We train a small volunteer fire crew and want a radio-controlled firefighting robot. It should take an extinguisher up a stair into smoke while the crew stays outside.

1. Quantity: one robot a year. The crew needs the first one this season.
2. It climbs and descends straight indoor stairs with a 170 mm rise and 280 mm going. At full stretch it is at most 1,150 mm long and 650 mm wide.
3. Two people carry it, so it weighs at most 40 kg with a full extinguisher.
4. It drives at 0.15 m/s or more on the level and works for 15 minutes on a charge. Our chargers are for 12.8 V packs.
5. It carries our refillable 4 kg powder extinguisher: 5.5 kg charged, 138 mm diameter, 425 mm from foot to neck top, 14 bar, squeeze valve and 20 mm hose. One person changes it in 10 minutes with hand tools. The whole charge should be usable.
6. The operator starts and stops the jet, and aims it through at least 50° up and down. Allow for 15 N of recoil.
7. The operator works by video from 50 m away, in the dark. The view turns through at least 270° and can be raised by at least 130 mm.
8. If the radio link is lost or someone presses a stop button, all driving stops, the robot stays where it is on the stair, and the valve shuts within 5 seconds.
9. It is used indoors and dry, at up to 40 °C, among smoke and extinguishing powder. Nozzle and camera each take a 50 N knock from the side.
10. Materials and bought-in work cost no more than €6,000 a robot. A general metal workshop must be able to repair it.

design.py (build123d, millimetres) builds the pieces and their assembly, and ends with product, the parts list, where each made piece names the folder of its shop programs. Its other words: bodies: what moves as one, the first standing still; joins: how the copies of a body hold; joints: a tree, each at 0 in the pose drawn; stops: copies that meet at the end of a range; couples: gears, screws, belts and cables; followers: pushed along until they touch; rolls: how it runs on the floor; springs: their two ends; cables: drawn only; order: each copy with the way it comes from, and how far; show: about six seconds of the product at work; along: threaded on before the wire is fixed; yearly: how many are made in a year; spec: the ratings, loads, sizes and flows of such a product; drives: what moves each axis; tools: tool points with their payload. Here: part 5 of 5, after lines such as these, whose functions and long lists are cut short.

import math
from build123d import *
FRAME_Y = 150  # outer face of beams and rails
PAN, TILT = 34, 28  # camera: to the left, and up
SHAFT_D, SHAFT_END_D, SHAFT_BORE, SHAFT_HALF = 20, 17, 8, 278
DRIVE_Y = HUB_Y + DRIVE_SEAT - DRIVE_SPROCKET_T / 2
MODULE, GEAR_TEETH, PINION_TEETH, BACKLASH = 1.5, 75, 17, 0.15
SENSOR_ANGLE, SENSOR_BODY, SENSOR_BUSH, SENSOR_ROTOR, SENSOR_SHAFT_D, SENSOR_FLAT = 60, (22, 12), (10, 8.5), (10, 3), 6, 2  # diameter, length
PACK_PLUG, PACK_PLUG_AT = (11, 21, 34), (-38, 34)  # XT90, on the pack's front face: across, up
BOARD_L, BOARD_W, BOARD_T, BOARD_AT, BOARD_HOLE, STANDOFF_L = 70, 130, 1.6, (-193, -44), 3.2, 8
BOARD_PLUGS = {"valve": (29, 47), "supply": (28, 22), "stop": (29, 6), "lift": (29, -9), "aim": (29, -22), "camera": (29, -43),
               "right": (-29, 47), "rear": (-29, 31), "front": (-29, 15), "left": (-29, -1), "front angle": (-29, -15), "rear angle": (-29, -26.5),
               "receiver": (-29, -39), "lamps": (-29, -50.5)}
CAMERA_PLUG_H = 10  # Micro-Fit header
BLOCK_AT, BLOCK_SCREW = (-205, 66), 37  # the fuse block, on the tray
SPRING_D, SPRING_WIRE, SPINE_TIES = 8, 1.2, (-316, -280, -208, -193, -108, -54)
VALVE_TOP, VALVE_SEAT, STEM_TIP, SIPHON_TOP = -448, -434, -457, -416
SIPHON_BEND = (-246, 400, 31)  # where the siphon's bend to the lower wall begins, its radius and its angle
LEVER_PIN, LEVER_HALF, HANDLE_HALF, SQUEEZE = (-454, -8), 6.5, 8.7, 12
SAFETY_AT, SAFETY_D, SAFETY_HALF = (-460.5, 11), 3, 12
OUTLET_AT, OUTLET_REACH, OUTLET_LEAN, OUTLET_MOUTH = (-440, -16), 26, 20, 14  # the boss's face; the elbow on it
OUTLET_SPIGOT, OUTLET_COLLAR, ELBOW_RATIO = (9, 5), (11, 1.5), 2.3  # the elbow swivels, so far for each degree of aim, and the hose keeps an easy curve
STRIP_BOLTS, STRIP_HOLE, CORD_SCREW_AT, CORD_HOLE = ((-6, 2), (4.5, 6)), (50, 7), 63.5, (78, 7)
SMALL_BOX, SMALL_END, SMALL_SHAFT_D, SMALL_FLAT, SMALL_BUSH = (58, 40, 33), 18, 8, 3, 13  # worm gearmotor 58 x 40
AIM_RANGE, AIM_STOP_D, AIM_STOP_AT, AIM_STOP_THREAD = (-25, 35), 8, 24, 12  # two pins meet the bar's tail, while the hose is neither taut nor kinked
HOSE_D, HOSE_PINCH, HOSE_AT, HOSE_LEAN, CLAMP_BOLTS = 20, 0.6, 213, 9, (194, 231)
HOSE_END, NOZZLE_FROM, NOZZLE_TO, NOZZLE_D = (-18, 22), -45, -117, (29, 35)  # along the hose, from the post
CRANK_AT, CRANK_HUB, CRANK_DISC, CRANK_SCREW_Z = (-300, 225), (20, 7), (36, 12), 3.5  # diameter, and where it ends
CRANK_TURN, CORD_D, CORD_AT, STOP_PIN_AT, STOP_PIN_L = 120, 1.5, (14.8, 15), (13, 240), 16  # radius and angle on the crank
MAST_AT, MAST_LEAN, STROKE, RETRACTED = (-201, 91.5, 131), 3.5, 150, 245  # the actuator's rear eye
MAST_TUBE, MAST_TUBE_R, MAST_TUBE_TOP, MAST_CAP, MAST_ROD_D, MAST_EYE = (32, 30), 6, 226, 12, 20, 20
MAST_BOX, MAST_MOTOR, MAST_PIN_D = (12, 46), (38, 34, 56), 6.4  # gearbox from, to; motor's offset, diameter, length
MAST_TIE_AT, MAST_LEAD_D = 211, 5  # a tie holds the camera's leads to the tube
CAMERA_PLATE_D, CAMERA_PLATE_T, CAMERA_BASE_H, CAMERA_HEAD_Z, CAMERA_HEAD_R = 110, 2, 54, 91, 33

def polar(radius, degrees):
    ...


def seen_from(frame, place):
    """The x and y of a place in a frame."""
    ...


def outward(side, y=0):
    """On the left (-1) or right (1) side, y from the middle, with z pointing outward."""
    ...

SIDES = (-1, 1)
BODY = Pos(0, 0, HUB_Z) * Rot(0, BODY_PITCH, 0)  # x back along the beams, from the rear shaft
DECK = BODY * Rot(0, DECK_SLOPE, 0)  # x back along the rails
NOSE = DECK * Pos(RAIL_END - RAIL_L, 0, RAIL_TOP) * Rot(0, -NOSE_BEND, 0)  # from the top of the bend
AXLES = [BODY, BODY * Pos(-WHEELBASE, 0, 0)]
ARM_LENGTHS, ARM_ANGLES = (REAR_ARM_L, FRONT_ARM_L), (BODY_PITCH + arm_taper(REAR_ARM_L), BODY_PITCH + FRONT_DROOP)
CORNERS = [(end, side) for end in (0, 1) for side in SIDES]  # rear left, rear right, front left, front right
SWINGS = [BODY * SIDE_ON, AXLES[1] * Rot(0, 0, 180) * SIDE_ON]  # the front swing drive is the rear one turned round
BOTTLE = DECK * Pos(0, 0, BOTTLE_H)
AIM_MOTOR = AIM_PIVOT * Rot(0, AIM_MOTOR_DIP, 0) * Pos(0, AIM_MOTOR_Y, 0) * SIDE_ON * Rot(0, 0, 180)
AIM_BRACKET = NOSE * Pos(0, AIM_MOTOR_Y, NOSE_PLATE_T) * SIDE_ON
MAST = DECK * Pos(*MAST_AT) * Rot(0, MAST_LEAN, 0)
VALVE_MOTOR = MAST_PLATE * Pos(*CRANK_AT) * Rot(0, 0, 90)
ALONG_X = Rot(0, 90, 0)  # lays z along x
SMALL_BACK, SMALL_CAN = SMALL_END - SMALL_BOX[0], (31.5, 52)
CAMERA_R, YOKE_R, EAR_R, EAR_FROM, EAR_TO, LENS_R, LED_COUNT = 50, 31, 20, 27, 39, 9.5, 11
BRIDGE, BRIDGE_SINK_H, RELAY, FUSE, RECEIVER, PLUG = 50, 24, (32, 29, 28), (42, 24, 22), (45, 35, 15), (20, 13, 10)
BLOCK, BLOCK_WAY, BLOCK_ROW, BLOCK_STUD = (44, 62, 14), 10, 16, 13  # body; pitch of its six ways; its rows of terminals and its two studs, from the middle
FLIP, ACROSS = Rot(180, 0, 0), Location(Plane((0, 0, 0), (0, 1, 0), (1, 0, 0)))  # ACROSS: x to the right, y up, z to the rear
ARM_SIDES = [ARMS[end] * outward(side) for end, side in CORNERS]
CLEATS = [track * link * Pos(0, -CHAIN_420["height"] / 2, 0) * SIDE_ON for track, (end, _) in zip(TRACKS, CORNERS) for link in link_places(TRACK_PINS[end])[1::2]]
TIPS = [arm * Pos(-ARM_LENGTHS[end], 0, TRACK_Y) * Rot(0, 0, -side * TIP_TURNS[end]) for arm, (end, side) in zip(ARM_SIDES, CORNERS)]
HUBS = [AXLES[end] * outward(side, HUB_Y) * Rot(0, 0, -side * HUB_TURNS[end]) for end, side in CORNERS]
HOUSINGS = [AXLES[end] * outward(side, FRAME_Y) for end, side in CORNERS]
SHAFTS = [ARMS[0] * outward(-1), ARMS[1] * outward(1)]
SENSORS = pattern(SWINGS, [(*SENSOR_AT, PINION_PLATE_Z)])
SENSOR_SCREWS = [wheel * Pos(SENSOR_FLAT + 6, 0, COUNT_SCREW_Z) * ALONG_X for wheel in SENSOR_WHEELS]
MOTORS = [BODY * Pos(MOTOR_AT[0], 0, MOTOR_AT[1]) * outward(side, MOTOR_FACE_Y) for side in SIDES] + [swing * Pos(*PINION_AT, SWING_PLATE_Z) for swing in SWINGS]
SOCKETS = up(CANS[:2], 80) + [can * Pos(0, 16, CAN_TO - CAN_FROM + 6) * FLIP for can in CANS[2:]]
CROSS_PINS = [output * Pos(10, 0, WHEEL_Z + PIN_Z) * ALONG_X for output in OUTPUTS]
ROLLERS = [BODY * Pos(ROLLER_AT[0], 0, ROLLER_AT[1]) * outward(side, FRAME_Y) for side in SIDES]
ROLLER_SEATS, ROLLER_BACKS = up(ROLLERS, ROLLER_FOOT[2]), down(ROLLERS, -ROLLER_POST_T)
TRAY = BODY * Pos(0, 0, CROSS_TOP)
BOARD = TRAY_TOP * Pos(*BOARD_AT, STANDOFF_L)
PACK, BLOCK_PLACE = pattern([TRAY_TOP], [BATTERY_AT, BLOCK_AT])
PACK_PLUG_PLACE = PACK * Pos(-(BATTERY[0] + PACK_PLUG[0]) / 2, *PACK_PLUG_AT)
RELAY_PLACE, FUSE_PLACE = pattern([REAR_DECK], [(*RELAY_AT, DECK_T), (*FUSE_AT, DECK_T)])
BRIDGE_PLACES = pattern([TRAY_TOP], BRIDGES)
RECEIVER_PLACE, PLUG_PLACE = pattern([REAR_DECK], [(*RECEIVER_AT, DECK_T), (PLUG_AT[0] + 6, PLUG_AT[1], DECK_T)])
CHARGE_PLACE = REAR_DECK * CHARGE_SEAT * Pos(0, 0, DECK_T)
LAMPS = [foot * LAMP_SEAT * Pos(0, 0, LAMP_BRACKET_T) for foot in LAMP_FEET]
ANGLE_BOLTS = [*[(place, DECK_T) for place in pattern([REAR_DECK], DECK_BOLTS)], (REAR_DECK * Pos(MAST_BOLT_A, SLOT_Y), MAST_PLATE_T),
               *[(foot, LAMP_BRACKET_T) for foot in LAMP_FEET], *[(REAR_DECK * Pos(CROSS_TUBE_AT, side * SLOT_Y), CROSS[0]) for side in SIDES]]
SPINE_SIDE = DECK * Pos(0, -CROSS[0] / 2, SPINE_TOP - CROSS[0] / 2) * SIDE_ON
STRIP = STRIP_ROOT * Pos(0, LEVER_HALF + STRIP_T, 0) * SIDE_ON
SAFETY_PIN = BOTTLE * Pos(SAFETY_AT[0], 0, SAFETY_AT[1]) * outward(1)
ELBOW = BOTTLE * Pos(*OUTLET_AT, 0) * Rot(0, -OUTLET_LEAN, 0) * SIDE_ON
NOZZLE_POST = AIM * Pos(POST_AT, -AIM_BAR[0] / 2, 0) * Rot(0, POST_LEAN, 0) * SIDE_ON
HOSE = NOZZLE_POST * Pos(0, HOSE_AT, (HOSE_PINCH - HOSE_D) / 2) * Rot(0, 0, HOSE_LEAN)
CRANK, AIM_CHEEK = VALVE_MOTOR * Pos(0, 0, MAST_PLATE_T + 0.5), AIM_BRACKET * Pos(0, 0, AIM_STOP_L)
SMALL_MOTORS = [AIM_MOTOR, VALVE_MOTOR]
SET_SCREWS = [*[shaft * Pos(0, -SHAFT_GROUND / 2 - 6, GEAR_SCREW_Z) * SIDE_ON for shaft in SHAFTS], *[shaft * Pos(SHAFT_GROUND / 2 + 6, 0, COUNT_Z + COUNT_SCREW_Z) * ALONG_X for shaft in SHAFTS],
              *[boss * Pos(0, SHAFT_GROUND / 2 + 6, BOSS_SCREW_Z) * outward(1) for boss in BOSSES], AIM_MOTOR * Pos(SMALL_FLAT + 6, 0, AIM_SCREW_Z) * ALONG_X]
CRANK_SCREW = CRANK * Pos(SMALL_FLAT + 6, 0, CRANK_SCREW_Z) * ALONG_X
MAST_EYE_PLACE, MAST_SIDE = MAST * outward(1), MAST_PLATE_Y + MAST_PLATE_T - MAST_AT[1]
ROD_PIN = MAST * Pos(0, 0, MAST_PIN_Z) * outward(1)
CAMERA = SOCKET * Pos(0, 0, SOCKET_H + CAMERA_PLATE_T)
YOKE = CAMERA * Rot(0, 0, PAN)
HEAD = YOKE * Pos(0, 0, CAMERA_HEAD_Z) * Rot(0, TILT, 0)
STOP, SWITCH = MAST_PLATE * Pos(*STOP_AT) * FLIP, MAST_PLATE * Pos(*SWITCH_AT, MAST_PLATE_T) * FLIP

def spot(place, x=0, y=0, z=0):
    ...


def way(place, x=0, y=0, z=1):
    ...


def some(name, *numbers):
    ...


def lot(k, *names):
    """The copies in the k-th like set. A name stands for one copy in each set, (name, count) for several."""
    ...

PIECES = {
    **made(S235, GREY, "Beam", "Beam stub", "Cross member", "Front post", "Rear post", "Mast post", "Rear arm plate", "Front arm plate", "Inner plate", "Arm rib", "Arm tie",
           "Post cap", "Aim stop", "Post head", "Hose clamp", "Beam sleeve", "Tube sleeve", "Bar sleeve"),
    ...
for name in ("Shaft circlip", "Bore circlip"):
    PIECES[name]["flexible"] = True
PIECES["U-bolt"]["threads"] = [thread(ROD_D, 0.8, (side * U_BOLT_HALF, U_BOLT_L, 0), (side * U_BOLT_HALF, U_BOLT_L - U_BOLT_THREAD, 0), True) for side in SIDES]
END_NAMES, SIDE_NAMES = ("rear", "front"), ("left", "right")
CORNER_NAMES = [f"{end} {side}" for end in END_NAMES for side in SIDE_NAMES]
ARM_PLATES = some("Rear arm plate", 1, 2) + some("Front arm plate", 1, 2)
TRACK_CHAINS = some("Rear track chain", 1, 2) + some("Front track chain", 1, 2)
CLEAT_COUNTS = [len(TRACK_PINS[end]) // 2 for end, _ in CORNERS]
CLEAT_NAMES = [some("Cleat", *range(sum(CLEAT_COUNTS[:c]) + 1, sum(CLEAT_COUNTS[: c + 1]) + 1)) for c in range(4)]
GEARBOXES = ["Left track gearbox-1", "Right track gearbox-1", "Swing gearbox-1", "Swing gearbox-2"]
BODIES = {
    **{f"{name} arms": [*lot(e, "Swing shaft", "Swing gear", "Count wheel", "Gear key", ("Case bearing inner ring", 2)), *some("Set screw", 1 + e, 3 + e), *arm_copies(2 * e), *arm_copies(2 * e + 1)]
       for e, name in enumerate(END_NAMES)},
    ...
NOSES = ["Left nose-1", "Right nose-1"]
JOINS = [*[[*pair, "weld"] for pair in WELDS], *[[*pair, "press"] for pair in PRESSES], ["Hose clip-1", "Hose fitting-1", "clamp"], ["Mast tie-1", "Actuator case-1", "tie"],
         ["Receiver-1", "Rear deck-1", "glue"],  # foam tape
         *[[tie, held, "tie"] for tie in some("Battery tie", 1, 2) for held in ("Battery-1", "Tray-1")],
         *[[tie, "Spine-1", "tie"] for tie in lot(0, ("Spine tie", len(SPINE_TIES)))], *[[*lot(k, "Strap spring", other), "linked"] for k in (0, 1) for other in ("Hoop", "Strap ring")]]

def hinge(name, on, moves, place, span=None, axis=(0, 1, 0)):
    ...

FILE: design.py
# From the body's line, downward: the rear arms go from 60 under the body, over the top, to 40 past trailing. The angle sensors keep both ranges.
REAR_SWING, FRONT_SWING = [round(a - ARM_ANGLES[0], 1) for a in (-220, 60)], [ARM_ANGLES[1] + a for a in (-90, 90)]
HUB_JOINTS = ["left tracks", "right tracks", "front left hub", "front right hub"]
STEM_LIFT = 1.8
JOINTS = [
    hinge("rear swing", "rear arms", "frame", AXLES[0], REAR_SWING),
    hinge("front swing", "frame", "front arms", AXLES[1], FRONT_SWING),
    *[hinge(HUB_JOINTS[c], "frame", f"{name} hub", HUBS[c]) for c, name in enumerate(CORNER_NAMES)],
    *[hinge(f"{name} tip", f"{END_NAMES[c // 2]} arms", f"{name} tip", TIPS[c]) for c, name in enumerate(CORNER_NAMES)],
    *[hinge(f"{name} motor", "frame", f"{name} motor", MOTORS[s]) for s, name in enumerate(SIDE_NAMES)],
    *[hinge(f"{name} roller", "frame", f"{name} roller", ROLLERS[s] * Pos(0, 0, DRIVE_Y - FRAME_Y)) for s, name in enumerate(SIDE_NAMES)],
    *[hinge(f"{name} pinion", "frame", f"{name} pinion", MOTORS[2 + e]) for e, name in enumerate(END_NAMES)],
    *[hinge(f"{name} sensor", "frame", f"{name} sensor", SENSORS[e]) for e, name in enumerate(END_NAMES)],
    hinge("nozzle aim", "frame", "nozzle arm", AIM_MOTOR, list(AIM_RANGE)),
    hinge("hose swivel", "frame", "elbow", ELBOW, [ELBOW_RATIO * a for a in AIM_RANGE]),
    {"name": "safety pin", "type": "slide", "on": "frame", "moves": "pin", "at": spot(SAFETY_PIN), "axis": way(SAFETY_PIN), "range": [0, 2 * SAFETY_HALF], "loose": True},
    hinge("valve crank", "frame", "crank", VALVE_MOTOR, [0, CRANK_TURN]),
    hinge("valve lever", "frame", "lever", BOTTLE * Pos(LEVER_PIN[0], 0, LEVER_PIN[1]), [0, SQUEEZE]),
    {"name": "valve stem", "type": "slide", "on": "frame", "moves": "stem", "at": spot(BOTTLE, VALVE_TOP), "axis": way(BOTTLE, 1, 0, 0), "range": [0, STEM_LIFT]},
    {"name": "mast lift", "type": "slide", "on": "frame", "moves": "mast", "at": spot(MAST, z=MAST_TUBE_TOP), "axis": way(MAST), "range": [-STROKE, 0],
     "holds_by": ["Actuator case-1", "Actuator rod-1"]},
    hinge("camera pan", "mast", "camera yoke", CAMERA * Pos(0, 0, CAMERA_BASE_H), [-150 - PAN, 150 - PAN], way(MAST)),
    hinge("camera tilt", "camera yoke", "camera head", HEAD, [-20 - TILT, 80 - TILT], way(YOKE, 0, 1, 0)),
]
COUPLES = [
    *[{"follows": f"{name} {follower}", "drive": f"{name} swing", "ratio": sign * ratio, "between": lot(e, *pair)} for e, (name, sign) in enumerate(zip(END_NAMES, (1, -1)))
      for follower, ratio, pair in (("pinion", GEAR_TEETH / PINION_TEETH, ("Swing pinion", "Swing gear")), ("sensor", 1, ("Sensor wheel", "Count wheel")))],
    {"follows": "hose swivel", "drive": "nozzle aim", "ratio": ELBOW_RATIO, "cable": True},  # the stiff hose turns it; the mean ratio
    *[{"follows": follower, "drive": HUB_JOINTS[s], "between": [wheel, f"Drive sprocket-{s + 1}"], "belt": f"Drive chain-{s + 1}", **crossed}
      for s, name in enumerate(SIDE_NAMES)
      for follower, wheel, crossed in ((f"{name} motor", f"Motor sprocket-{s + 1}", {"crossed": True}), (f"{name} roller", f"Chain roller-{s + 1}", {}), (HUB_JOINTS[s + 2], f"Drive sprocket-{s + 3}", {}))],
    *[{"follows": f"{name} tip", "drive": HUB_JOINTS[c], "between": lot(c, "Tip wheel", "Track sprocket"), "belt": TRACK_CHAINS[c]} for c, name in enumerate(CORNER_NAMES)],
    {"follows": "valve lever", "drive": "valve crank", "ratio": SQUEEZE / CRANK_TURN, "cable": True},  # the mean ratio: a crank pulls fastest in mid-stroke
]
# Swing: 24 N m, 40 stalled, through 75 : 17. Tracks: 6.5 N m, 21 stalled, through 32 : 16. Each stage loses 5%.
# The valve motor's bridge limits it to 2.5 N m, which is over 200 N in the cord.
DRIVES = [
    *[{"joint": f"{name} swing", "by": lot(e, "Swing gearbox", "Swing motor shaft"), "rated": 100, "peak": 165, "speed": 14} for e, name in enumerate(END_NAMES)],
    *[{"joint": HUB_JOINTS[s], "by": [GEARBOXES[s], f"Track motor shaft-{s + 1}"], "rated": 12, "peak": 40, "speed": 150} for s in (0, 1)],
    *[{"joint": joint, "by": lot(k, "Small gearbox", "Small motor shaft"), "rated": rated, "peak": peak, "speed": 60}
      for k, (joint, rated, peak) in enumerate((("nozzle aim", 3.5, 7), ("valve crank", 2.5, 2.5)))],
    {"joint": "mast lift", "by": ["Actuator case-1", "Actuator rod-1"], "rated": 750, "peak": 750, "speed": 10},
    {"joint": "camera pan", "by": ["Camera base-1", "Camera yoke-1"], "rated": 0.1, "peak": 0.1, "speed": 30},
    {"joint": "camera tilt", "by": ["Camera yoke-1", "Camera head-1"], "rated": 0.05, "peak": 0.05, "speed": 30},
]


# ---------------------------------------------------------------- order of assembly
def put(copies, place, travel=60, along=(0, 0, 1)):
    return {"put": [copies] if isinstance(copies, str) else copies, "from": way(place, *along), "travel": travel}


def led_in(copies, place, *moves):
    """Put in along several moves, which are listed from its place outward."""
    return {"put": [copies] if isinstance(copies, str) else copies, "path": [way(place, *move) for move in moves]}


def group(name, first, *steps):
    return {"group": name, "steps": [{"put": [first] if isinstance(first, str) else first}, *steps]}


DOWNWARD, LEFT, RIGHT, FORWARD, BACK = (0, 0, -1), (0, -1, 0), (0, 1, 0), (-1, 0, 0), (1, 0, 0)
OUT = (LEFT, RIGHT)


def frame_steps():
    yield {"put": ["Beam-1"]}
    yield put(some("Cross member", 1, 2), BODY, along=RIGHT)
    yield put("Beam-2", BODY, along=RIGHT)
    yield put(lot(0, ("Beam sleeve", 8)), BODY, 40, RIGHT)
    yield put(lot(0, ("Tube sleeve", 4)), BODY, 30)
    yield put(lot(0, ("Beam stub", 2), ("Torque lug", 2)), BODY, 40, DOWNWARD)
    yield put(lot(0, ("Front post", 2), ("Rear post", 2), ("Motor plate", 2), "Mast post"), BODY)
    yield put(some("Roller post", 1, 2), BODY, 120)
    yield put("Post cap-1", DECK)
    for s in (0, 1):
        yield put(f"Rail-{s + 1}", BODY, along=OUT[s])
        yield put(NOSES[s], BODY, along=OUT[s])
    yield put("Nose plate-1", NOSE)
    yield put("Aim bracket-1", NOSE)
    yield put(some("Aim stop", 1, 2), AIM_BRACKET, 20)


def tray_steps():
    yield group("tray", "Tray-1", put(lot(0, ("Standoff", 4), "Fuse block"), TRAY), put(lot(0, ("Board screw", 4)), TRAY, 15, DOWNWARD),
                put("Control board-1", TRAY), put(lot(1, ("Board screw", 4)), TRAY, 15), put(some("Ear screw", 6, 7), TRAY, 40), put(some("Ear nut", 6, 7), TRAY, 15, DOWNWARD),
                put(lot(0, "Battery", "Battery plug"), TRAY), {"put": some("Battery tie", 1, 2), "in_place": "tied"})
    yield put("@tray", TRAY, 200)
    yield put(lot(0, ("Tray bolt", 4)), TRAY)
    yield put(lot(0, ("Tray nut", 4)), TRAY, 20, DOWNWARD)


def motor_steps():
    for s, side in enumerate(SIDES):
        yield from (put(copy, ROLLERS[s]) for copy in lot(s, "Roller foot", "Chain roller", "Roller sleeve", "Roller bolt"))
        yield from (put(copy, ROLLER_BACKS[s], 40) for copy in lot(s, "Roller washer", "Roller nut"))
        yield led_in([GEARBOXES[s], *lot(s, "Track motor can", "Track motor flux ring", "Track motor socket", "Track motor shaft")], BODY,
                     (0, -35 * side, 0), (0, 0, 30), (45, 0, 32), (0, -40 * side, 0), (0, 0, 150))
        yield put(lot(s, ("Motor screw", 3)), MOTORS[s], 20)
        yield put(f"Motor sprocket-{s + 1}", MOTORS[s], 30)
        yield put(f"Spring pin-{s + 1}", CROSS_PINS[s], 22)
    for k in (1, 3, 0, 2):
        yield led_in(lot(k, "Bridge heat sink", "Bridge board"), BODY, (0, 0, 2), (0, -20 * (k % 2), 0), (0, 0, 200))
        yield put(lot(k, ("Bridge screw", 2)), TRAY, 15, DOWNWARD)


def case_steps():
    for e, (name, place) in enumerate(zip(END_NAMES, SWINGS)):
        rings = lambda k: lot(2 * e + k, "Case bearing outer ring", "Case bearing inner ring")
        yield group(f"{name} pinion plate", f"Pinion plate-{e + 1}", put(rings(1), place, 15, DOWNWARD), put(lot(e, "Pinion bearing outer ring", "Pinion bearing inner ring"), place, 15, DOWNWARD),
                    put(lot(e, "Hall sensor", "Hall sensor shaft"), place, 30, DOWNWARD), put(f"Sensor nut-{e + 1}", place, 25),
                    put(f"Sensor wheel-{e + 1}", place, 20), put(f"Sensor screw-{e + 1}", SENSOR_SCREWS[e], 12))
        yield group(f"{name} gear case", f"Swing plate-{e + 1}", put(rings(0), place, 15), put(lot(e, "Swing gearbox", "Swing motor can", "Swing motor socket", "Swing motor shaft"), place, 40, DOWNWARD),
                    put(f"Swing motor screw-{e + 1}", place, 20), put(f"Swing pinion-{e + 1}", place, 30), put(f"Spring pin-{3 + e}", CROSS_PINS[2 + e], 22),
                    put(f"Swing gear-{e + 1}", place), put(lot(e, ("Case spacer", 3)), place), put(f"@{name} pinion plate", place, 20),
                    put(lot(e, ("Case bolt", 3)), place, 70), put(f"Case nut-{e + 1}", place, 15, DOWNWARD))
        yield put(f"@{name} gear case", place, 280, BACK)


def shaft_steps():
    for e, name in enumerate(END_NAMES):
        yield led_in(f"Count wheel-{e + 1}", SWINGS[e], (0, 0, 20), (0, -120, 0))
        yield group(f"{name} shaft", f"Swing shaft-{e + 1}", put(f"Gear key-{e + 1}", SHAFTS[e], 12, BACK))
        yield put(f"@{name} shaft", SHAFTS[e], 2 * SHAFT_HALF, DOWNWARD)
        yield from (put(f"Set screw-{k + 1}", SET_SCREWS[k], 12) for k in (e, 2 + e))
    for c, place in enumerate(HOUSINGS):
        yield put(lot(c, "Bearing housing", "Shaft bearing inner ring"), place, 140)
        yield from (put(lot(c, (name, 2)), place, 30) for name in ("Housing washer", "Housing bolt"))


def hub_steps():
    for c, (name, place) in enumerate(zip(CORNER_NAMES, HUBS)):
        rings = lambda k: lot(2 * c + k, "Hub bearing outer ring", "Hub bearing inner ring")
        yield group(f"{name} hub", f"Hub-{c + 1}", put(rings(0), place, 15, DOWNWARD), put(rings(1), place, 15), put(f"Track sprocket-{c + 1}", place, 15),
                    put(lot(c, ("Track sprocket screw", 4)), place, 20), put(f"Drive sprocket-{c + 1}", place, 15, DOWNWARD), put(lot(c, ("Drive sprocket screw", 4)), place, 15, DOWNWARD))
        yield put(f"@{name} hub", place, 120)
    yield {"put": some("Drive chain", 1, 2), "in_place": "wound"}


def arm_steps():
    for c, (name, place) in enumerate(zip(CORNER_NAMES, ARM_SIDES)):
        spacers, washers, keys = (lot(c, (piece, 2)) for piece in ("Tip spacer", "Tip washer", "Arm key"))
        yield group(f"{name} tip", f"Tip wheel-{c + 1}", put(lot(c, "Tip bearing outer ring", "Tip bearing inner ring"), place, 20), put(f"Bore circlip-{c + 1}", place, 15),
                    put(spacers[0], place, 15, DOWNWARD), put(spacers[1], place, 15))
        yield group(f"{name} arm", f"Arm boss-{c + 1}", put(ARM_PLATES[c], place, 30), put(f"Inner plate-{c + 1}", place, 30, DOWNWARD), put(lot(c, "Arm rib", "Arm tie"), place, 30),
                    put(f"@{name} tip", place, 90, FORWARD), put(washers[0], place, 15, DOWNWARD), put(f"Tip bolt-{c + 1}", place, 45, DOWNWARD),
                    put(washers[1], place, 15), put(f"Tip nut-{c + 1}", place, 15))
        yield from (put(key, place, 12, along) for key, along in zip(keys, (BACK, FORWARD)))
        yield put(f"@{name} arm", place, 100)
        yield put(f"Set screw-{5 + c}", SET_SCREWS[4 + c], 12)
        yield put(f"Shaft circlip-{c + 1}", place)
        yield {"put": [TRACK_CHAINS[c]], "in_place": "wound"}
        # The cleats are welded to the open chain on the bench, away from the bearings, and a connecting link closes the track
        first = sum(CLEAT_COUNTS[:c])
        yield from (put(cleat, CLEATS[first + k], 100, (0, -CORNERS[c][1], 0)) for k, cleat in enumerate(CLEAT_NAMES[c]))


def top_steps():
    yield group("rear deck", "Rear deck-1", put(lot(0, "Receiver", "Service plug", "Relay", "Fuse holder"), DECK), put(lot(0, ("Ear screw", 3)), DECK, 30), put(lot(0, ("Ear nut", 3)), DECK, 15, DOWNWARD),
                put("Charge plug-1", CHARGE_PLACE, 20), put(some("Ear screw", 4, 5), CHARGE_PLACE, 15), put(some("Ear nut", 4, 5), CHARGE_PLACE, 15, DOWNWARD))
    yield put("@rear deck", DECK, 60, BACK)
    yield group("mast", "Mast plate-1", put(lot(1, "Small gearbox", "Small motor can", "Small motor shaft"), VALVE_MOTOR, 40, DOWNWARD), put(lot(0, ("Small motor screw", 4)), VALVE_MOTOR, 15),
                put("Valve crank-1", VALVE_MOTOR, 20), put("Stop pin-1", VALVE_MOTOR, 20), put("Crank screw-1", CRANK_SCREW, 40),
                put(lot(0, "Stop button body", "Stop button head"), STOP, 20),
                put("Stop button nut-1", STOP, 20, DOWNWARD), put("Stop button contacts-1", STOP, 20, DOWNWARD),
                put(lot(0, "Main switch case", "Main switch lever"), SWITCH, 40, DOWNWARD), put("Main switch nut-1", SWITCH, 40), put(lot(0, "Mast spacer", "Mast pad"), VALVE_MOTOR),
                put(lot(0, "Actuator case", "Actuator cap", "Actuator rod"), VALVE_MOTOR), put("Eye bolt-1", MAST_EYE_PLACE), put(lot(0, "Eye nut", "U-bolt"), VALVE_MOTOR),
                put(some("U-bolt nut", 1, 2), MAST_EYE_PLACE, 20))
    yield put("@mast", DECK, 100)
    yield put(some("Angle bolt", 1, 2, 3, 4), DECK, 15)
    yield led_in(["Angle bolt-5", *some("Mast screw", 1, 2)], DECK, (0, 0, 16), (0, 100, 0))
    for s in (0, 1):
        yield put(f"Lamp bracket-{s + 1}", NOSE)
        yield put(f"Angle bolt-{6 + s}", NOSE)
        yield put(lot(s, "Lamp body", "Lamp glass", "Lamp seal"), LAMPS[s])
        yield put(f"Lamp screw-{s + 1}", LAMPS[s], 15, DOWNWARD)
        yield led_in(f"Flange nut-{6 + s}", NOSE, (0, 0, -12), (0, -60 * SIDES[s], 0), (0, 0, 150))
    yield led_in(lot(0, "Small gearbox", "Small motor can", "Small motor shaft"), NOSE, (0, 20, 0), (0, 0, 100))
    yield put(lot(0, ("Aim motor screw", 4), "Motor bush"), AIM_MOTOR, 60)
    yield group("nozzle arm", "Aim bar-1", put("Aim hub-1", AIM_MOTOR, 30, DOWNWARD), put("Bar sleeve-1", NOZZLE_POST, 20), put("Post foot-1", NOZZLE_POST),
                put("Post stem-1", NOZZLE_POST, 20, DOWNWARD), put("Post head-1", NOZZLE_POST), put("Post bolt-1", NOZZLE_POST), put("Post nut-1", NOZZLE_POST, 15, DOWNWARD))
    yield put("@nozzle arm", AIM_MOTOR, 50)
    yield put("Set screw-9", SET_SCREWS[8], 12)
    yield group("aim cheek", "Aim cheek-1", put("Cheek bush-1", AIM_MOTOR, 15, DOWNWARD))
    yield put("@aim cheek", AIM_MOTOR, 20)
    yield put(some("Cheek screw", 1, 2), AIM_MOTOR, 15)
    yield group("cradle", "Spine-1", put("Cross tube-1", DECK, 30, DOWNWARD), put(some("Tube sleeve", 5, 6, 7), DECK, 30), put(lot(0, ("Hoop", 2), "Neck fork"), DECK),
                put("Lead clip-1", SPINE_SIDE, 15), put(some("Clip screw", 1, 2), SPINE_SIDE, 15))
    yield put("Spine spacer-1", DECK)
    yield led_in("@cradle", DECK, (0, 0, 1), (0, -20, 0), (0, 0, 200))
    yield from (put(copy, DECK) for copy in lot(0, "Heel", "Spine washer"))
    yield put(lot(0, ("Cradle bolt", 2), "Spine bolt"), DECK)
    yield put("Spine nut-1", DECK, 15, DOWNWARD)
    for k in (0, 1, 2, 3, 4, 7, 8):  # these go in between the rails, ahead of the deck
        a, y = seen_from(DECK, ANGLE_BOLTS[k][0])
        yield led_in(f"Flange nut-{k + 1}", DECK, (0, 0, -12), (0, -math.copysign(35, y), 0), (-100 - a, 0, 0), (0, 0, 200))
    yield {"put": lot(0, ("Spine tie", len(SPINE_TIES)), "Mast tie"), "in_place": "tied"}
    yield group("camera", lot(0, "Camera base", "Camera yoke", "Camera head", "Camera lens ring"), *[put(copy, MAST, 40, DOWNWARD) for copy in lot(0, "Camera plate", "Camera socket", "Camera screw")])
    yield put("@camera", MAST, 40)
    yield put("Socket bolt-1", ROD_PIN, 50, DOWNWARD)
    yield put("Socket nut-1", ROD_PIN, 20)
    yield group("trigger", "Trigger strip-1", put("Strip key-1", STRIP, 30, FORWARD), put("Cord screw-1", STRIP, 20), *[put(copy, STRIP, 15, DOWNWARD) for copy in lot(0, "Cord washer", "Cord nut")])
    yield group("extinguisher", lot(0, "Extinguisher cylinder", "Extinguisher powder", "Extinguisher valve", "Extinguisher siphon", "Extinguisher gauge",
                                    "Valve stem", "Valve spring", "Valve lever", "Valve handle", "Safety pin", "Hose elbow"),
                put("@trigger", STRIP, 60, DOWNWARD), put(some("Strip screw", 1, 2), STRIP, 30), put(some("Strip nut", 1, 2), STRIP, 15, DOWNWARD))
    yield led_in("@extinguisher", DECK, (0, 0, 100), (0, -30, 100))
    yield from ({"put": lot(k, "Strap spring", "Strap ring"), "in_place": "opened"} for k in (0, 1))  # stretched over the cylinder by the ring, and hooked in
    yield group("nozzle", lot(0, "Hose end", "Hose fitting", "Nozzle"), put("Hose clip-1", HOSE, 80, BACK))
    yield put("@nozzle", NOZZLE_POST, 40, DOWNWARD)
    yield put("Hose clamp-1", NOZZLE_POST, 40, DOWNWARD)
    yield put(some("Clamp bolt", 1, 2), NOZZLE_POST, 40)
    yield put(some("Post nut", 2, 3), NOZZLE_POST, 20, DOWNWARD)


# ---------------------------------------------------------------- cables
def on(place, *points, body="frame"):
    return [(body, (place * Pos(*point)).position) for point in points]


def cable(d, finish, *stretches):
    """A smooth run through its points."""
    bodies, points = zip(*[point for stretch in stretches for point in stretch])
    steps = [(b - a).normalized() for a, b in zip(points, points[1:])]
    ways = [steps[0], *[(a + b).normalized() for a, b in zip(steps, steps[1:])], steps[-1]]
    return {"d": d, "finish": finish, "through": [[body, [round(v, 2) for v in point], [round(v, 3) for v in ahead]] for body, point, ahead in zip(bodies, points, ways)]}


def leaves(place, x, y, z, rise=14, body="frame"):
    """A lead's first stretch, straight out of its terminal."""
    return on(place, (x, y, z), (x, y, z + rise), body=body)


def from_board(plug, along=0, mouth=0):
    x, y = BOARD_PLUGS[plug]
    return leaves(BOARD, x, y + along, BOARD_T + mouth, 16 - mouth)


def terminal(bridge, k):
    """A bridge's screw terminals: 0 and 1 take the supply, 2 and 3 the motor."""
    return leaves(BRIDGE_PLACES[bridge], 7 * k - 10.5, -19, BRIDGE_SINK_H + BOARD_T + 13)


def block_way(k, side):
    """The fuse block's k-th way: its fused plus (-1), or its minus (1)."""
    return leaves(BLOCK_PLACE, side * BLOCK_ROW, (k - 2.5) * BLOCK_WAY, BLOCK[2], 20)


def motor_leads(motor, bridge, *points):
    return [cable(3.6, finish, terminal(bridge, 2 + k), on(BODY * Pos(0, 0, 4.5 * k), *points), leaves(SOCKETS[motor], 7 * k - 3.5, 0, 6)[::-1]) for k, finish in enumerate((BLACK_LEAD, RED_LEAD))]


RED_LEAD, BLACK_LEAD, YELLOW_LEAD, PALE_LEAD = "#b8352b plastic", "black plastic", "#d9b93a plastic", "#bdb8a6 plastic"
PACK_PLUS, PACK_MINUS = (leaves(PACK_PLUG_PLACE, 0, side * 5.5, PACK_PLUG[2]) for side in SIDES)
BLOCK_PLUS, BLOCK_MINUS = (leaves(BLOCK_PLACE, side * BLOCK_STUD, 1 - BLOCK_SCREW, BLOCK[2], 24) for side in SIDES)
FUSE_FRONT, RELAY_FRONT = (place * Pos(-size[0] / 2, 0, size[2] / 2) * Rot(0, -90, 0) for place, size in ((FUSE_PLACE, FUSE), (RELAY_PLACE, RELAY)))
FUSE_IN, MAIN_FUSED, CONTROL_FUSED, CHARGE_FUSED = (leaves(FUSE_FRONT, x, y, 0) for x, y in ((-4, 7), (-4, -6), (6, 7), (6, -6)))
RELAY_IN, RELAY_OUT, COIL_PLUS, COIL_MINUS = (leaves(RELAY_FRONT, x, y, 0) for x, y in ((-7, 7), (-7, -7), (6, 5), (6, -5)))
STOP_TABS, SWITCH_TABS = ([leaves(place * FLIP, side * x, 0, z, 4) for side in SIDES] for place, x, z in ((STOP, 4.4, 34), (SWITCH, 4.75, 28)))
SMALL_TAGS = [motor * Pos(SMALL_BACK - SMALL_CAN[1], 0, -SMALL_BOX[2] / 2) * Rot(0, -90, 0) for motor in SMALL_MOTORS]
SENSOR_LEADS = [leaves(sensor * Pos(0, 0, -SENSOR_BODY[1] / 2) * outward(1), 0, 0, SENSOR_BODY[0] / 2) for sensor in SENSORS]
CAMERA_BACK = CAMERA * Pos(CAMERA_R - 1, 0, 14) * ALONG_X
DOWN_THE_MAST = [(-222, 104, 272), (-228, 88, 240), (-228, 82, 200), (-228, 78, 140), (-200, 20, 92)]
MOTOR_NAMES, MOTOR_BRIDGES = ("left", "right", "rear", "front"), (2, 1, 3, 0)

# Supply: a 12.8 V 7.5 Ah battery of power cells with its own protection, 100 A. Pulling its XT90 plug makes the whole robot dead.
# Main rail, fused at 80 A, behind the 100 A relay, on 6 mm2 leads to the fuse block. All four main motors stalled draw 88 A, which it bears for minutes.
#   Four 43 A bridges, one for each main motor (5 A rated, 22 A stalled), each on its own 15 A fuse and its own pair of 2.5 mm2 leads. Each reports its
#   current, and the controller cuts a motor that stays over 12 A for a second; the fuse backs that up.
#   Drive rail, fused at 7.5 A: the board's three bridges, limited to 3 A for aim motor and mast actuator and to 1.25 A for the valve motor.
# Control feed, fused at 10 A: the charging socket, and, through the main switch and a 4 A fuse, the lamps (1.6 A), the converter and the relay's coil.
#   The coil's circuit passes the stop button and a MOSFET, so the button, loss of the radio signal or a reset cuts all seven motors' supply.
#   A small relay on the board drops with it, and runs the valve crank back to its stop from 0.5 F of capacitors: the valve shuts in 3 s, even with the battery dead.
# Logic rail, 5 V 3 A, from the converter: Arduino Nano, receiver, both absolute angle sensors, the big bridges' inputs and enables, and the camera (1.4 A),
#   which stays on after a stop with its two steppers of 0.1 and 0.05 N m, so that the operator can still see.
# Plugs on the board: supply JST VH, camera Micro-Fit, lamps JST XA, receiver JST PH, the rest JST XH; like plugs have like pin-outs.
# Worms and the actuator's lead screw hold every loaded axis without power, so there are no brakes.
# The first two entries are the extinguisher's hose and the steel trigger cord. Leads of several cores are drawn as one
CABLES = [
    cable(HOSE_D, "#2c3133 rubber", on(ELBOW, (0, OUTLET_MOUTH, OUTLET_REACH), (0, OUTLET_MOUTH + 20, OUTLET_REACH), body="elbow"),
          on(DECK, (-485, -36, 298), (-520, -31, 316), (-558, -25, 313.5), body="nozzle arm"), on(HOSE, (HOSE_END[1] + 5, 0, 0), (HOSE_END[1], 0, 0), body="nozzle arm")),
    cable(CORD_D, "steel", on(STRIP, (3, CORD_HOLE[0], 0), body="lever"), on(CRANK, (*polar(*CORD_AT), CRANK_DISC[1]), body="crank")),
    cable(4.5, RED_LEAD, PACK_PLUS, on(BODY, (-150, -50, 112), (-126, 30, 108), (-92, 84, 116)), FUSE_IN[::-1]),
    cable(4.5, RED_LEAD, MAIN_FUSED, on(DECK, (-63, 63.5, 121)), RELAY_IN[::-1]),
    cable(4.5, RED_LEAD, RELAY_OUT, on(BODY, (-120, 36, 96), (-196, 32, 84)), BLOCK_PLUS[::-1]),
    cable(4.5, BLACK_LEAD, PACK_MINUS, on(BODY, (-164, -36, 106), (-184, 16, 86)), BLOCK_MINUS[::-1]),
    *[cable(3.6, finish, block_way(way_number, side), on(BODY, (u + 8 * side, y, z + 4 * side)), terminal(bridge, (1 - side) // 2)[::-1])
      for way_number, (bridge, u, y, z) in enumerate(((2, -236, 18, 74), (0, -262, 22, 94), (3, -234, 56, 76), (1, -262, 62, 96))) for side, finish in zip(SIDES, (RED_LEAD, BLACK_LEAD))],
    *motor_leads(0, 2, (-228, -34, 92), (-196, -84, 84)),
    *motor_leads(1, 1, (-268, 62, 90), (-200, 84, 86)),
    *motor_leads(2, 3, (-222, 56, 74)),
    *motor_leads(3, 0, (-270, -28, 92), (-226, -44, 72)),
    *[cable(2.5, "#3d5aa0 plastic", from_board(name), on(BODY, point), leaves(BRIDGE_PLACES[bridge], 8, 20, BRIDGE_SINK_H + BOARD_T + 9)[::-1])
      for name, bridge, point in zip(MOTOR_NAMES, MOTOR_BRIDGES, ((-234, -8, 84), (-258, 46, 108), (-232, 40, 102), (-262, 2, 102)))],
    cable(2.5, RED_LEAD, CONTROL_FUSED, on(DECK, (-130, 76, 122), (-226, 66, 128), (-252, 70, 170)), SWITCH_TABS[0][::-1]),
    cable(2.5, RED_LEAD, SWITCH_TABS[1], on(DECK, (-238, 70, 170), (-226, 56, 110), (-184, 0, 60)), from_board("supply", -4)[::-1]),
    *[cable(2.5, finish, block_way(4, side), on(BODY, (-186 + 6 * side, 30, 66)), from_board("supply", 2 + 2 * side)[::-1]) for side, finish in zip(SIDES, (RED_LEAD, BLACK_LEAD))],
    *[cable(2, RED_LEAD, from_board("stop", 3.75 - 2.5 * k), on(DECK * Pos(4 * k, 0, 0), (-200, 10, 74), (-252, 56, 130)), tab[::-1]) for k, tab in enumerate(STOP_TABS)],
    *[cable(2, finish, from_board("stop", -1.25 - 2.5 * k), on(BODY * Pos(0, -3 * k, 0), (-160, -16, 86), (-116, 30, 118)), coil[::-1])
      for k, (finish, coil) in enumerate(((RED_LEAD, COIL_PLUS), (BLACK_LEAD, COIL_MINUS)))],
    *[cable(2, finish, from_board("aim", 1.25 * side), on(BODY, (-262, -10, 104 + 3 * side), (-304, 30, 116 + 5 * side)), leaves(SMALL_TAGS[0], 0, 10.4 * side, 6, 8)[::-1])
      for side, finish in zip(SIDES, (BLACK_LEAD, RED_LEAD))],
    *[cable(2, finish, from_board("valve", 1.25 * side), on(DECK * Pos(0, 0, 2 * side), (-230, 20, 84), (-312, 84, 122), (-334, 106, 140), (-330, 128 + 2 * side, 138)),
            on(SMALL_TAGS[1], (4 * side, 10.4 * side + 12, 6), (0, 10.4 * side, 5)))
      for side, finish in zip(SIDES, (BLACK_LEAD, RED_LEAD))],
    cable(4, BLACK_LEAD, from_board("lift"), on(DECK, (-172, 10, 80), (-166, 74, 100)), leaves(MAST * FLIP, MAST_MOTOR[0], 0, -MAST_BOX[0])[::-1]),
    cable(MAST_LEAD_D, PALE_LEAD, leaves(CAMERA_BACK, 0, 0, 0, 20, "mast"), on(BODY, (14, 92, 528), (47, 94, 476), (16, 98, 422), body="mast"), on(BODY, (-58, 108, 412), (-97, 115, 396)),
          on(MAST, *[(0, (MAST_TUBE[1] + MAST_LEAD_D) / 2, MAST_TIE_AT + z) for z in (8, -8)]), on(DECK, *DOWN_THE_MAST), from_board("camera", mouth=CAMERA_PLUG_H)[::-1]),
    cable(2, BLACK_LEAD, leaves(CAMERA_BACK, 0, 20, 0, 10, "mast"), on(BODY, (-44, 114, 528), (-73, 114, 476), body="mast"), on(BODY, (-112, 119, 394)),
          on(MAST, *[(-4, MAST_TUBE[1] / 2 + 1, MAST_TIE_AT + z) for z in (8, -8)]), on(DECK * Pos(-4, 0, 0), *DOWN_THE_MAST), from_board("camera", mouth=CAMERA_PLUG_H)[::-1]),
    *[cable(2.5, RED_LEAD, from_board("lamps"), on(DECK, (-218, -24, 100), (-244, -14, 129), (-290, -14, 138), (-322, -14, 141), (-350, -15, 138),
                                                   (-364, 8 * side - 10, 126), (-368, 40 * side, 128), (-366, 100 * side, 142)),
            leaves(LAMPS[s] * FLIP, -16, 16 * side, 0, 8)[::-1]) for s, side in enumerate(SIDES)],
    *[cable(2, YELLOW_LEAD, from_board("receiver"), on(DECK * Pos(0, -2.2 * k, 0), (-206, -40, 96), (-206, -13, 126), (-176, -13, 127), (-128, -13, 130),
                                                       (-108, -13, 136), (-84, -13.4, 133), (-60, -13.4, 133), (-14, -22, 132)),
            leaves(RECEIVER_PLACE * outward(1), 4 * k, -8, RECEIVER[1] / 2)[::-1]) for k in (0, 1)],
    cable(3, BLACK_LEAD, SENSOR_LEADS[0], on(BODY, (22, -14, 100), (-10, -16, 108), (-60, -40, 96), (-170, -60, 86), (-212, -70, 66)), from_board("rear angle")[::-1]),
    cable(3, BLACK_LEAD, SENSOR_LEADS[1], on(BODY, (-438, 14, 98), (-405, 14, 108), (-350, 10, 104), (-290, -14, 110), (-236, -50, 88)), from_board("front angle")[::-1]),
    *[cable(3, finish, start, on(DECK * Pos(0, -4 * k, 0), (-56, -70, 118), (-36, -80, 134), (-10, -84, 136), (16, -94, 132)),
            leaves(PLUG_PLACE * Rot(0, -90, 0), 6, 3 - 6 * k, PLUG[0] / 2, 6)[::-1])
      for k, (finish, start) in enumerate(((RED_LEAD, CHARGE_FUSED + on(DECK, (-74, 56, 128), (-76, -20, 118))), (BLACK_LEAD, block_way(5, 1) + on(BODY, (-176, 70, 84), (-110, -10, 90)))))],
    *[cable(3, finish, leaves(PLUG_PLACE * ALONG_X, -5, 3 - 6 * k, PLUG[0] / 2, 6), on(DECK * Pos(0, -6 * k, 0), (68, -104, 104), (58, -110, 76), (30, -114, 76)),
            leaves(CHARGE_PLACE * FLIP, 0, 7.2 * k - 3.6, 10, 8)[::-1]) for k, finish in enumerate((RED_LEAD, BLACK_LEAD))],
]

product = {
    "name": "Stair-climbing firefighting robot",
    "yearly": 1,
    "pieces": PIECES,
    "bodies": BODIES,
    "joins": JOINS,
    "joints": JOINTS,
    "couples": COUPLES,
    "stops": [*[{"joint": "nozzle aim", "at": angle, "between": ["Aim bar-1", stop]} for angle, stop in zip(AIM_RANGE, some("Aim stop", 1, 2))],
              *[{"joint": "valve crank", "at": angle, "between": ["Stop pin-1", "Mast plate-1"]} for angle in (0, CRANK_TURN)]],
    "followers": [{"joint": "valve stem", "between": ["Valve stem-1", "Valve lever-1"], "toward": -1}],
    "springs": [{"copy": "Valve spring-1", "from": ["frame", spot(BOTTLE, SIPHON_TOP)], "to": ["stem", spot(BOTTLE, VALVE_SEAT + 3)]}],
    "rolls": {"along": [-1, 0, 0], "wheels": [[HUB_JOINTS[s], f"Track sprocket-{s + 1}"] for s in (0, 1)]},
    "drives": DRIVES,
    "tools": [{"on": "Nozzle-1", "at": spot(HOSE, NOZZLE_TO), "payload_kg": 0.5}],
    "cables": CABLES,
    "order": [step for steps in (frame_steps, tray_steps, motor_steps, case_steps, shaft_steps, hub_steps, arm_steps, top_steps) for step in steps()],
    "show": [{"move": {"roll": 250, "front swing": 70}, "seconds": 1.5}, {"move": {"rear swing": -20, "mast lift": -100}, "seconds": 1.5},
             {"move": {"rear swing": 0, "mast lift": 0, "camera pan": -34, "camera tilt": -48, "nozzle aim": -20}, "seconds": 1.5},
             {"move": {"valve crank": CRANK_TURN, "nozzle aim": 25}, "seconds": 1.5}],
    "spec": {"grams": 30000, "volts": 12.8,
             "loads": [*[{"joint": f"{name} swing", "newton_metres": 85} for name in END_NAMES], *[{"joint": joint, "newton_metres": 12} for joint in HUB_JOINTS[:2]],
                       {"on": "Nozzle-1", "newtons": 15, "way": way(HOSE, 1, 0, 0)},  # the jet's recoil
                       *[{"on": copy, "newtons": 50, "way": [0, 1, 0]} for copy in ("Post head-1", "Camera base-1")]],  # a knock from the side
             "flows": [{"of": "powder", "bar": 14, "in": spot(BOTTLE * Pos(SIPHON_BEND[0], 0, -SIPHON_BEND[1]) * Rot(0, SIPHON_BEND[2] - 1, 0), z=SIPHON_BEND[1]), "out": spot(ELBOW, 0, OUTLET_MOUTH - 3, OUTLET_REACH),
                        "open": {"valve crank": CRANK_TURN}, "shut": {"valve crank": 0}}]},
}
